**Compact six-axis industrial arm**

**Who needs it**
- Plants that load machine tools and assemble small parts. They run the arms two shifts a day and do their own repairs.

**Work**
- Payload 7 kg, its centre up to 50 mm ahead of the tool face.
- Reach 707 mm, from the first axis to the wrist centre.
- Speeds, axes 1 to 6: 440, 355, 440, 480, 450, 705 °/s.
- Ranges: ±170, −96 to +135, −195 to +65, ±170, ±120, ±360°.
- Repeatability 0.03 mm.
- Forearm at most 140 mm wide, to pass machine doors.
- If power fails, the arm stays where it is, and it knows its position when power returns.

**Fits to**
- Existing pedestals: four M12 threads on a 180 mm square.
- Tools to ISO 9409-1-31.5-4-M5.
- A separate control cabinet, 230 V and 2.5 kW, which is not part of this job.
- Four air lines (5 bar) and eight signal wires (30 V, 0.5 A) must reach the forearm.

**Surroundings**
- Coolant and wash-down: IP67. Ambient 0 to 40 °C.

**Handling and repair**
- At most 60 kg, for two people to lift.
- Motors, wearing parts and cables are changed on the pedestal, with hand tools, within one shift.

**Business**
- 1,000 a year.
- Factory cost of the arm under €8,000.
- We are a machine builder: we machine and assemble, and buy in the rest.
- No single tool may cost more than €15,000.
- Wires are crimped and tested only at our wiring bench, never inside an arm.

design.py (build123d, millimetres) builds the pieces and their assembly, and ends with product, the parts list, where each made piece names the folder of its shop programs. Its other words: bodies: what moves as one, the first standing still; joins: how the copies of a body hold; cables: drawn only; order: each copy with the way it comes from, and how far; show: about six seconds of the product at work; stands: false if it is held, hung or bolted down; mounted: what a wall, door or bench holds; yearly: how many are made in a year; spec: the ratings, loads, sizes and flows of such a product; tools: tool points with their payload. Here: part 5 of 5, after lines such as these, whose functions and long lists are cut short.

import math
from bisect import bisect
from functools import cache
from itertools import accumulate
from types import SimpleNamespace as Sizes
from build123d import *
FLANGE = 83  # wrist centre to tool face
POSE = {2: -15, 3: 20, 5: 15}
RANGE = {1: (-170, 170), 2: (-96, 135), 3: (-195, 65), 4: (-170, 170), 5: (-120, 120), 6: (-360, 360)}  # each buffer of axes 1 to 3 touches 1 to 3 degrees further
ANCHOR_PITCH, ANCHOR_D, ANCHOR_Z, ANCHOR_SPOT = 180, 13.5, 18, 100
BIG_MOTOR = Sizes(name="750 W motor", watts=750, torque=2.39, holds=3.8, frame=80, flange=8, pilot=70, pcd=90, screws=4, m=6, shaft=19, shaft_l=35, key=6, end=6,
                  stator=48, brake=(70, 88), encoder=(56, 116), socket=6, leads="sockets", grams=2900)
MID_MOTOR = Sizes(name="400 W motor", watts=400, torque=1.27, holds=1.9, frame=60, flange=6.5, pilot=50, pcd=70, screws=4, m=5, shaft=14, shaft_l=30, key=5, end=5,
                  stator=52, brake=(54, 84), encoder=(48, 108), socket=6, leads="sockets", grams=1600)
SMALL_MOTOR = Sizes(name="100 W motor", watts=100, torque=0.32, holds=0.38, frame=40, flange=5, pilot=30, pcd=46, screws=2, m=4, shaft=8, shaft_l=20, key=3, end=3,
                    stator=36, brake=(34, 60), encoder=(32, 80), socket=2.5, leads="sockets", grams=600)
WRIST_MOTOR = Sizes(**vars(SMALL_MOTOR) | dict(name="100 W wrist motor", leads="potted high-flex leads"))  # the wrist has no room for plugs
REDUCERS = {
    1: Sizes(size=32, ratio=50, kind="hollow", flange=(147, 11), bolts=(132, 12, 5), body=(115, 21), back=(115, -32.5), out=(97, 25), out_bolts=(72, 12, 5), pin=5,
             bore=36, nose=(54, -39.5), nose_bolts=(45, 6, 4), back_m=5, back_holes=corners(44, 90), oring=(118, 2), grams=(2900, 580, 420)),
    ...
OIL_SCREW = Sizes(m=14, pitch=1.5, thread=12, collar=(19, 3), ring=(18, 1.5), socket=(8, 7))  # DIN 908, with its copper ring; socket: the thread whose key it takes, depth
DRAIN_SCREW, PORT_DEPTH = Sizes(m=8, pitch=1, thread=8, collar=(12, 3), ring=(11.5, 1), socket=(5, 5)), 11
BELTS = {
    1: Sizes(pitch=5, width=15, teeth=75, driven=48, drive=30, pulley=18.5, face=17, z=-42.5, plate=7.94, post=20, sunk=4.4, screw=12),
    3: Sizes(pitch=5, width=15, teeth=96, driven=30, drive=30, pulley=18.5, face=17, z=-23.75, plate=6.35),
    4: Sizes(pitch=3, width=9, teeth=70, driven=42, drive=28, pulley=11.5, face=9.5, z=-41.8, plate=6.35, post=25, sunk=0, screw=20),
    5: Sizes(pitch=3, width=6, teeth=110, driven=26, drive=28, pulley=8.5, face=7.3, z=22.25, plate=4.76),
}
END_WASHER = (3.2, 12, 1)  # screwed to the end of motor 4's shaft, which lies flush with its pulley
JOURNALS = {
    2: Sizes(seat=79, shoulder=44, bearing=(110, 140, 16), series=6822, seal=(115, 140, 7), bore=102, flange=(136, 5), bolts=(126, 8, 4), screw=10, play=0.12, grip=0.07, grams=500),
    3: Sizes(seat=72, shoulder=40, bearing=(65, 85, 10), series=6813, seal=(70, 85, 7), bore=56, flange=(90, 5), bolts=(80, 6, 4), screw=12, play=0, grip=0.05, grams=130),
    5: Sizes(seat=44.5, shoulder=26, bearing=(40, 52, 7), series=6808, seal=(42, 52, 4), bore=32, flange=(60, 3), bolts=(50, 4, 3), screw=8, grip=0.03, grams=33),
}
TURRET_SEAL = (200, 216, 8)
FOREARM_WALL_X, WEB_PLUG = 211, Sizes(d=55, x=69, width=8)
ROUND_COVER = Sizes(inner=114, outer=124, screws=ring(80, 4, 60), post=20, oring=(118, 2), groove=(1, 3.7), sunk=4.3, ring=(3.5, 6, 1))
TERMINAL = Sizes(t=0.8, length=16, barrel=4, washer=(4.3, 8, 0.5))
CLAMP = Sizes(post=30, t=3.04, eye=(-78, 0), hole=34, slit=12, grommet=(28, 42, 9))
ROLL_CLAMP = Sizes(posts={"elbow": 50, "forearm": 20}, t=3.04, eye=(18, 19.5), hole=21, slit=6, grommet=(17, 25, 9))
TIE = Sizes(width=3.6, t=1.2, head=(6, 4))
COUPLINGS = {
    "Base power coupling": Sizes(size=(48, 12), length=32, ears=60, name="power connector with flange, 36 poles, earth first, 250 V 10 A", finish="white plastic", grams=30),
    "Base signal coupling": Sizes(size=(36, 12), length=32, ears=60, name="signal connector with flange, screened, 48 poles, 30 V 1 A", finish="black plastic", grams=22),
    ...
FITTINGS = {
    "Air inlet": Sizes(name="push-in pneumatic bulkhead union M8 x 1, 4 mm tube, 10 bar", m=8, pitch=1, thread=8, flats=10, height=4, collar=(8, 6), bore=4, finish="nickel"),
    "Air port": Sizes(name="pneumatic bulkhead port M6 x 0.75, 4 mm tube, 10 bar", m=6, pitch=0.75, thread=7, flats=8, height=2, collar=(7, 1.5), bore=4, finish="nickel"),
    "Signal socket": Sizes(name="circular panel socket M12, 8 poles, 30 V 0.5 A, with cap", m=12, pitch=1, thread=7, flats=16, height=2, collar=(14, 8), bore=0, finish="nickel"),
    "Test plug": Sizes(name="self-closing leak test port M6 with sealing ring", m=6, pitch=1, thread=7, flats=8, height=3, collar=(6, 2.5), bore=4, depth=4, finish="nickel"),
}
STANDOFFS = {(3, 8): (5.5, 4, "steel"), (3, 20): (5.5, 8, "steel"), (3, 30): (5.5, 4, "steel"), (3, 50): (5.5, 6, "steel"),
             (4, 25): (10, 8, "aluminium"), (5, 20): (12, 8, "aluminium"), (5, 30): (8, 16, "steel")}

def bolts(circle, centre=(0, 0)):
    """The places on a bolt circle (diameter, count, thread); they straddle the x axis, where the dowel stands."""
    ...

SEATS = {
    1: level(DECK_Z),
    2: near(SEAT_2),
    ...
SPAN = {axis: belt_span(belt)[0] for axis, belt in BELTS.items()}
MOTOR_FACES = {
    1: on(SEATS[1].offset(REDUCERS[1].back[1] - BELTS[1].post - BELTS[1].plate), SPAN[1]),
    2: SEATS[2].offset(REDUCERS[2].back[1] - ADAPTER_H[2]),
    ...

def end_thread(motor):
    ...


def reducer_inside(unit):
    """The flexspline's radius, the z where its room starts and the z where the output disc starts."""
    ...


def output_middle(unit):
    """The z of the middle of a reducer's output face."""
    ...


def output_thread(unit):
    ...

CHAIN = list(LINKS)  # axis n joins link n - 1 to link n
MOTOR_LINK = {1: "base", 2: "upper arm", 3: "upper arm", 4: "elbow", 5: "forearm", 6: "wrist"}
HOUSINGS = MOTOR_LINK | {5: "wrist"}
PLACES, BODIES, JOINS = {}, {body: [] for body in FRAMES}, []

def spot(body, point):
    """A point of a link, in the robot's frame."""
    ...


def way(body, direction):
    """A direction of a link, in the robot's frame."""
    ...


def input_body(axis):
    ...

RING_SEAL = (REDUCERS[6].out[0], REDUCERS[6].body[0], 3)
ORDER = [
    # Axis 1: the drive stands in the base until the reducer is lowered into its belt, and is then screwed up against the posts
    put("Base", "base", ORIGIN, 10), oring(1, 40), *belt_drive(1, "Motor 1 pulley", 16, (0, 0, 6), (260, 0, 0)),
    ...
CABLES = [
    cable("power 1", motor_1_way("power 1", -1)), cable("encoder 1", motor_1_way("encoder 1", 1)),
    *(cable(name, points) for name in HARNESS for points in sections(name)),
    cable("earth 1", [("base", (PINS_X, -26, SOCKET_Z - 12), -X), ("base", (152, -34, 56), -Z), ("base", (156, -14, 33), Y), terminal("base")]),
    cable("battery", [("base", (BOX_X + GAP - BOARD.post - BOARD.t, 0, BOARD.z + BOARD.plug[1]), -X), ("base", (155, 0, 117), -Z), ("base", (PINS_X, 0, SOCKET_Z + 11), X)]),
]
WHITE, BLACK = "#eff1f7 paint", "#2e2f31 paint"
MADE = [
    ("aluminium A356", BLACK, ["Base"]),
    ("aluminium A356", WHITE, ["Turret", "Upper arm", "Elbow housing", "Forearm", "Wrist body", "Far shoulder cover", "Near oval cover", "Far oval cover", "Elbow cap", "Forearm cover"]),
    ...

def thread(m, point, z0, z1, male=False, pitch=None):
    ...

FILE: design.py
def bought_pieces():
    finishes = {"Screw": "blackened steel", "Stainless screw": "stainless steel", "Flush screw": "stainless steel"}
    for piece in PLACES:
        kind, _, size = piece.rpartition(" ")
        standard = {"Screw": "ISO4762", "Stainless screw": "ISO4762", "Flush screw": "ISO10642", "Set screw": "ISO4026", "Washer": "ISO7089", "O-ring": "ORING"}.get(kind)
        if standard:
            yield piece, {"bought": f"{standard} {size}"} | ({"finish": finishes[kind]} if kind in finishes else {})
        elif kind == "Dowel":
            yield piece, {"bought": f"diamond locating pin {size}, straight type with press-fit shank m6, hardened and ground", "material": "steel", "finish": "ground steel"}
    for (m, length), (flats, stud, metal) in STANDOFFS.items():
        yield f"Standoff M{m}x{length}", {"bought": f"male-female hexagon standoff M{m} x {length} + {stud}, {flats} across flats, {metal}", "material": metal, "finish": "zinc steel" if metal == "steel" else metal,
                                          "threads": [thread(m, (0, 0), 0, -stud, True), thread(m, (0, 0), length, length - 2 * m)]}
    for sizes in (BIG_MOTOR, MID_MOTOR, SMALL_MOTOR, WRIST_MOTOR):
        name = f"AC servo motor {sizes.watts} W, 230 V, {sizes.torque} N m, 6000 rpm, with 24 V brake of {sizes.holds} N m, absolute encoder, shaft seal and {sizes.leads}"
        end = [thread(sizes.end, (0, 0), sizes.shaft_l, sizes.shaft_l - end_thread(sizes))]
        for part, share, finish in (("stator", 0.5, "black paint"), ("rotor", 0.22, "bright steel"), ("brake", 0.22, "dark grey paint"), ("encoder", 0.06, "black plastic")):
            yield f"{sizes.name} {part}", {"bought": name, "material": "steel", "finish": finish, "grams": round(share * sizes.grams), "threads": end if part == "rotor" else []}
    for axis, unit in REDUCERS.items():
        oiled = hasattr(unit, "oil")
        entry = {"bought": f"strain wave reducer unit, {unit.kind} type, size {unit.size}, {unit.ratio} to 1, with crossed roller bearing, for {'oil' if oiled else 'grease'}", "material": "alloy steel"}
        back = [thread(unit.back_m, p, unit.back[1], unit.back[1] + 2 * unit.back_m + 0.5) for p in getattr(unit, "back_holes", [])]
        circles = [unit.out_bolts, unit.ring_bolts] if hasattr(unit, "ring_bolts") else [unit.out_bolts]
        out = [thread(circle[2], p, unit.out[1], unit.out[1] - output_thread(unit)) for circle in circles for p in bolts(circle)]
        out += [thread(OIL_SCREW.m, (0, 0), output_middle(unit), reducer_inside(unit)[2], pitch=OIL_SCREW.pitch)] * (axis == 2)
        back += [thread(DRAIN_SCREW.m, p, unit.back[1], unit.back[1] + DRAIN_SCREW.thread, pitch=DRAIN_SCREW.pitch) for p in getattr(unit, "ports", [])]
        nose = [thread(unit.nose_bolts[2], p, unit.nose[1], unit.back[1] - 0.6) for p in bolts(unit.nose_bolts)] if unit.kind == "hollow" else []
        for part, grams, threads in zip(("housing", "output", "input"), unit.grams, (back, out, nose)):
            yield f"Reducer {axis} {part}", entry | {"finish": "bright steel" if part == "input" else "blackened steel", "grams": grams, "threads": threads}
    for piece, sizes in (("Oil screw", OIL_SCREW), ("Drain screw", DRAIN_SCREW)):
        yield piece, {"bought": f"oil filler screw DIN 908 M{sizes.m} x {sizes.pitch} with copper sealing ring", "material": "steel", "finish": "zinc steel",
                      "threads": [thread(sizes.m, (0, 0), 0, sizes.ring[1] - sizes.thread, True, sizes.pitch)]}
    yield "End washer", {"bought": "wide washer {} x {} x {}, for M3".format(*END_WASHER), "material": "steel", "finish": "zinc steel"}
    for axis, sizes in BELTS.items():
        yield f"Belt {axis}", {"bought": f"timing belt round-tooth {sizes.pitch} mm, {sizes.width} wide, endless, {sizes.pitch * sizes.teeth} long, {sizes.teeth} teeth",
                               "material": "rubber", "finish": "black rubber", "flexible": True}
    for part in ("outer ring", "inner ring"):
        yield "Bearing 688 " + part, {"bought": "BEARING 688"}
        for sizes in JOURNALS.values():
            yield f"Bearing {sizes.series} {part}", {"bought": "thin section ball bearing {} C4, {} x {} x {}".format(sizes.series, *sizes.bearing), "material": "bearing steel", "finish": "ground steel", "grams": sizes.grams / 2}
    for sizes in (TURRET_SEAL, RING_SEAL, *(joint.seal for joint in (*JOURNALS.values(), *REDUCERS.values()) if hasattr(joint, "seal"))):
        name = "rotary shaft seal {} x {} x {}, FKM".format(*sizes) + ("" if sizes in (JOURNALS[3].seal, JOURNALS[5].seal) else ", moulded to order")
        yield f"Lip seal {sizes[0]}", {"bought": name, "material": "rubber", "finish": "black rubber"}
    yield "Sealing ring", {"bought": "flat sealing ring DIN 7603 {} x {} x {}, aluminium, for M3".format(*ROUND_COVER.ring), "material": "aluminium", "finish": "aluminium"}
    yield "Web plug", {"bought": f"rubber-covered end cap {WEB_PLUG.d} x {WEB_PLUG.width}, NBR", "material": "rubber", "finish": "white plastic"}
    for piece, clamp in (("Harness grommet", CLAMP), ("Roll grommet", ROLL_CLAMP)):
        yield piece, {"bought": f"split rubber cable grommet for a {clamp.hole} hole, bore {clamp.grommet[0]}", "material": "rubber", "finish": "black rubber"}
    yield "Wrist grommet", {"bought": "split rubber sealing insert for an M32 cable gland, two holes", "material": "rubber", "finish": "black rubber"}
    for piece, length in (("Arm tie", 200), ("Elbow tie", 140), ("Forearm tie", 200)):
        yield piece, {"bought": f"cable tie {TIE.width} x {length}, heat-stabilised nylon", "material": "pa66", "finish": "black plastic", "flexible": True}
    for piece, sizes in COUPLINGS.items():
        yield piece, {"bought": f"keyed in-line {sizes.name}, plug and socket with latch", "material": "pa66", "finish": sizes.finish, "grams": sizes.grams}
    yield "Toothed washer", {"bought": "serrated lock washer DIN 6798 A {}, {} x {}".format(*TERMINAL.washer), "material": "spring steel", "finish": "zinc steel"}
    yield "Earth terminal", {"bought": "ring terminal M4, 1.5 mm2, bare", "material": "copper", "finish": "zinc steel"}
    yield "Connector", {"bought": "heavy-duty connector, sealed bulkhead housing 16 B with profile seal, IP67 with its hood locked, 72 poles and earth, 250 V 10 A", "material": "aluminium", "finish": BLACK, "grams": 260}
    yield "Housing seal", {"bought": "flange gasket for a bulkhead housing 16 B, NBR", "material": "rubber", "finish": "black rubber"}
    for piece, sizes in FITTINGS.items():
        yield piece, {"bought": sizes.name, "material": "brass", "finish": sizes.finish, "threads": [thread(sizes.m, (0, 0), 0, -sizes.thread, True, sizes.pitch)]}


AXES = {1: ((0, 0, 0), (0, 0, 1)), 2: ((0, 0, 0), (0, -1, 0)), 3: ((0, 0, 0), (0, -1, 0)), 4: ((0, 0, 0), (-1, 0, 0)), 5: ((0, 0, 0), (0, -1, 0)), 6: ((0, 0, 0), (-1, 0, 0))}  # each in the link that it turns
# Rated and peak torque are the lesser of the reducer's ratings and of the motor's through the gearing at 70 %; degrees a second.
RATINGS = {1: (76, 216, 440), 2: (137, 333, 355), 3: (63, 137, 440), 4: (16.8, 50, 480), 5: (15, 29, 450), 6: (11, 23, 705)}


def hinge(name, parent, child, point, direction, **more):
    return {"name": name, "type": "hinge", "on": parent, "moves": child, "at": spot(child, point), "axis": way(child, direction), **more}


def copy_in(body, ending):
    return next(name for name in BODIES[body] if name.rpartition("-")[0].endswith(ending))


def mechanism():
    joints, couples, drives = [], [], []
    for axis, (point, direction) in AXES.items():
        name, link, shaft, rotor, unit = f"axis {axis}", MOTOR_LINK[axis], input_body(axis), f"rotor {axis}", REDUCERS[axis]
        joints.append(hinge(name, CHAIN[axis - 1], CHAIN[axis], point, direction, range=[end - POSE.get(axis, 0) for end in RANGE[axis]]))
        joints.append(hinge(shaft, link, shaft, SEATS[axis].origin, direction))
        # The wave generator turns against the output; where the housing is the turning part, it runs with it.
        ratio = -unit.ratio if HOUSINGS[axis] != CHAIN[axis] else unit.ratio + (link != CHAIN[axis])
        couples.append({"follows": shaft, "drive": name, "ratio": ratio, "between": [f"Reducer {axis} input-1", f"Reducer {axis} {'housing' if axis == 5 else 'output'}-1"], "unit": True})
        if axis in BELTS:
            joints.append(hinge(rotor, link, rotor, MOTOR_FACES[axis].origin, direction))
            couples.append({"follows": rotor, "drive": shaft, "between": [copy_in(rotor, "pulley"), copy_in(shaft, "pulley")], "belt": f"Belt {axis}-1"})
        turning = copy_in(rotor, "rotor")
        drives.append({"joint": name, "by": [turning.replace("rotor", "stator"), turning], **dict(zip(("rated", "peak", "speed"), RATINGS[axis])), "brake": True})
    return {"joints": joints, "couples": couples, "drives": drives}


product = {
    "name": "Six-axis industrial arm",
    "yearly": 1000,
    "pieces": {piece: {"folder": piece.lower().replace(" ", "_"), "material": material, "finish": finish} for material, finish, pieces in MADE for piece in pieces} | dict(bought_pieces()),
    "bodies": BODIES,
    "joins": JOINS,
    **mechanism(),
    "tools": [{"on": "Tool flange-1", "at": spot("flange", (-FLANGE, 0, 0)), "payload_kg": 7}],
    "cables": CABLES,
    "order": ORDER,
    "show": [
        {"move": {"axis 1": 60, "axis 2": 55, "axis 3": -5, "axis 5": 20}, "seconds": 1.3},
        {"move": {"axis 2": 75, "axis 3": -20, "axis 5": 15, "axis 6": 90}, "seconds": 0.7},
        {"move": {"axis 1": 0, "axis 2": 15, "axis 3": -35, "axis 4": 120, "axis 5": 60, "axis 6": -180}, "seconds": 1.4},
        {"move": {"axis 1": -110, "axis 2": 65, "axis 3": -5, "axis 4": 0, "axis 5": 10, "axis 6": 200}, "seconds": 1.5},
        {"move": {f"axis {axis}": 0 for axis in AXES}, "seconds": 1.3},
    ],
    "stands": False,
    "mounted": ["Base-1"],
    "spec": {"grams": 50000, "volts": 230, "watts": 2500, "ip": 67, "mates": [["Tool flange-1", "PCD 31.5"], ["Base-1", f"holes {ANCHOR_PITCH}"]]},
}
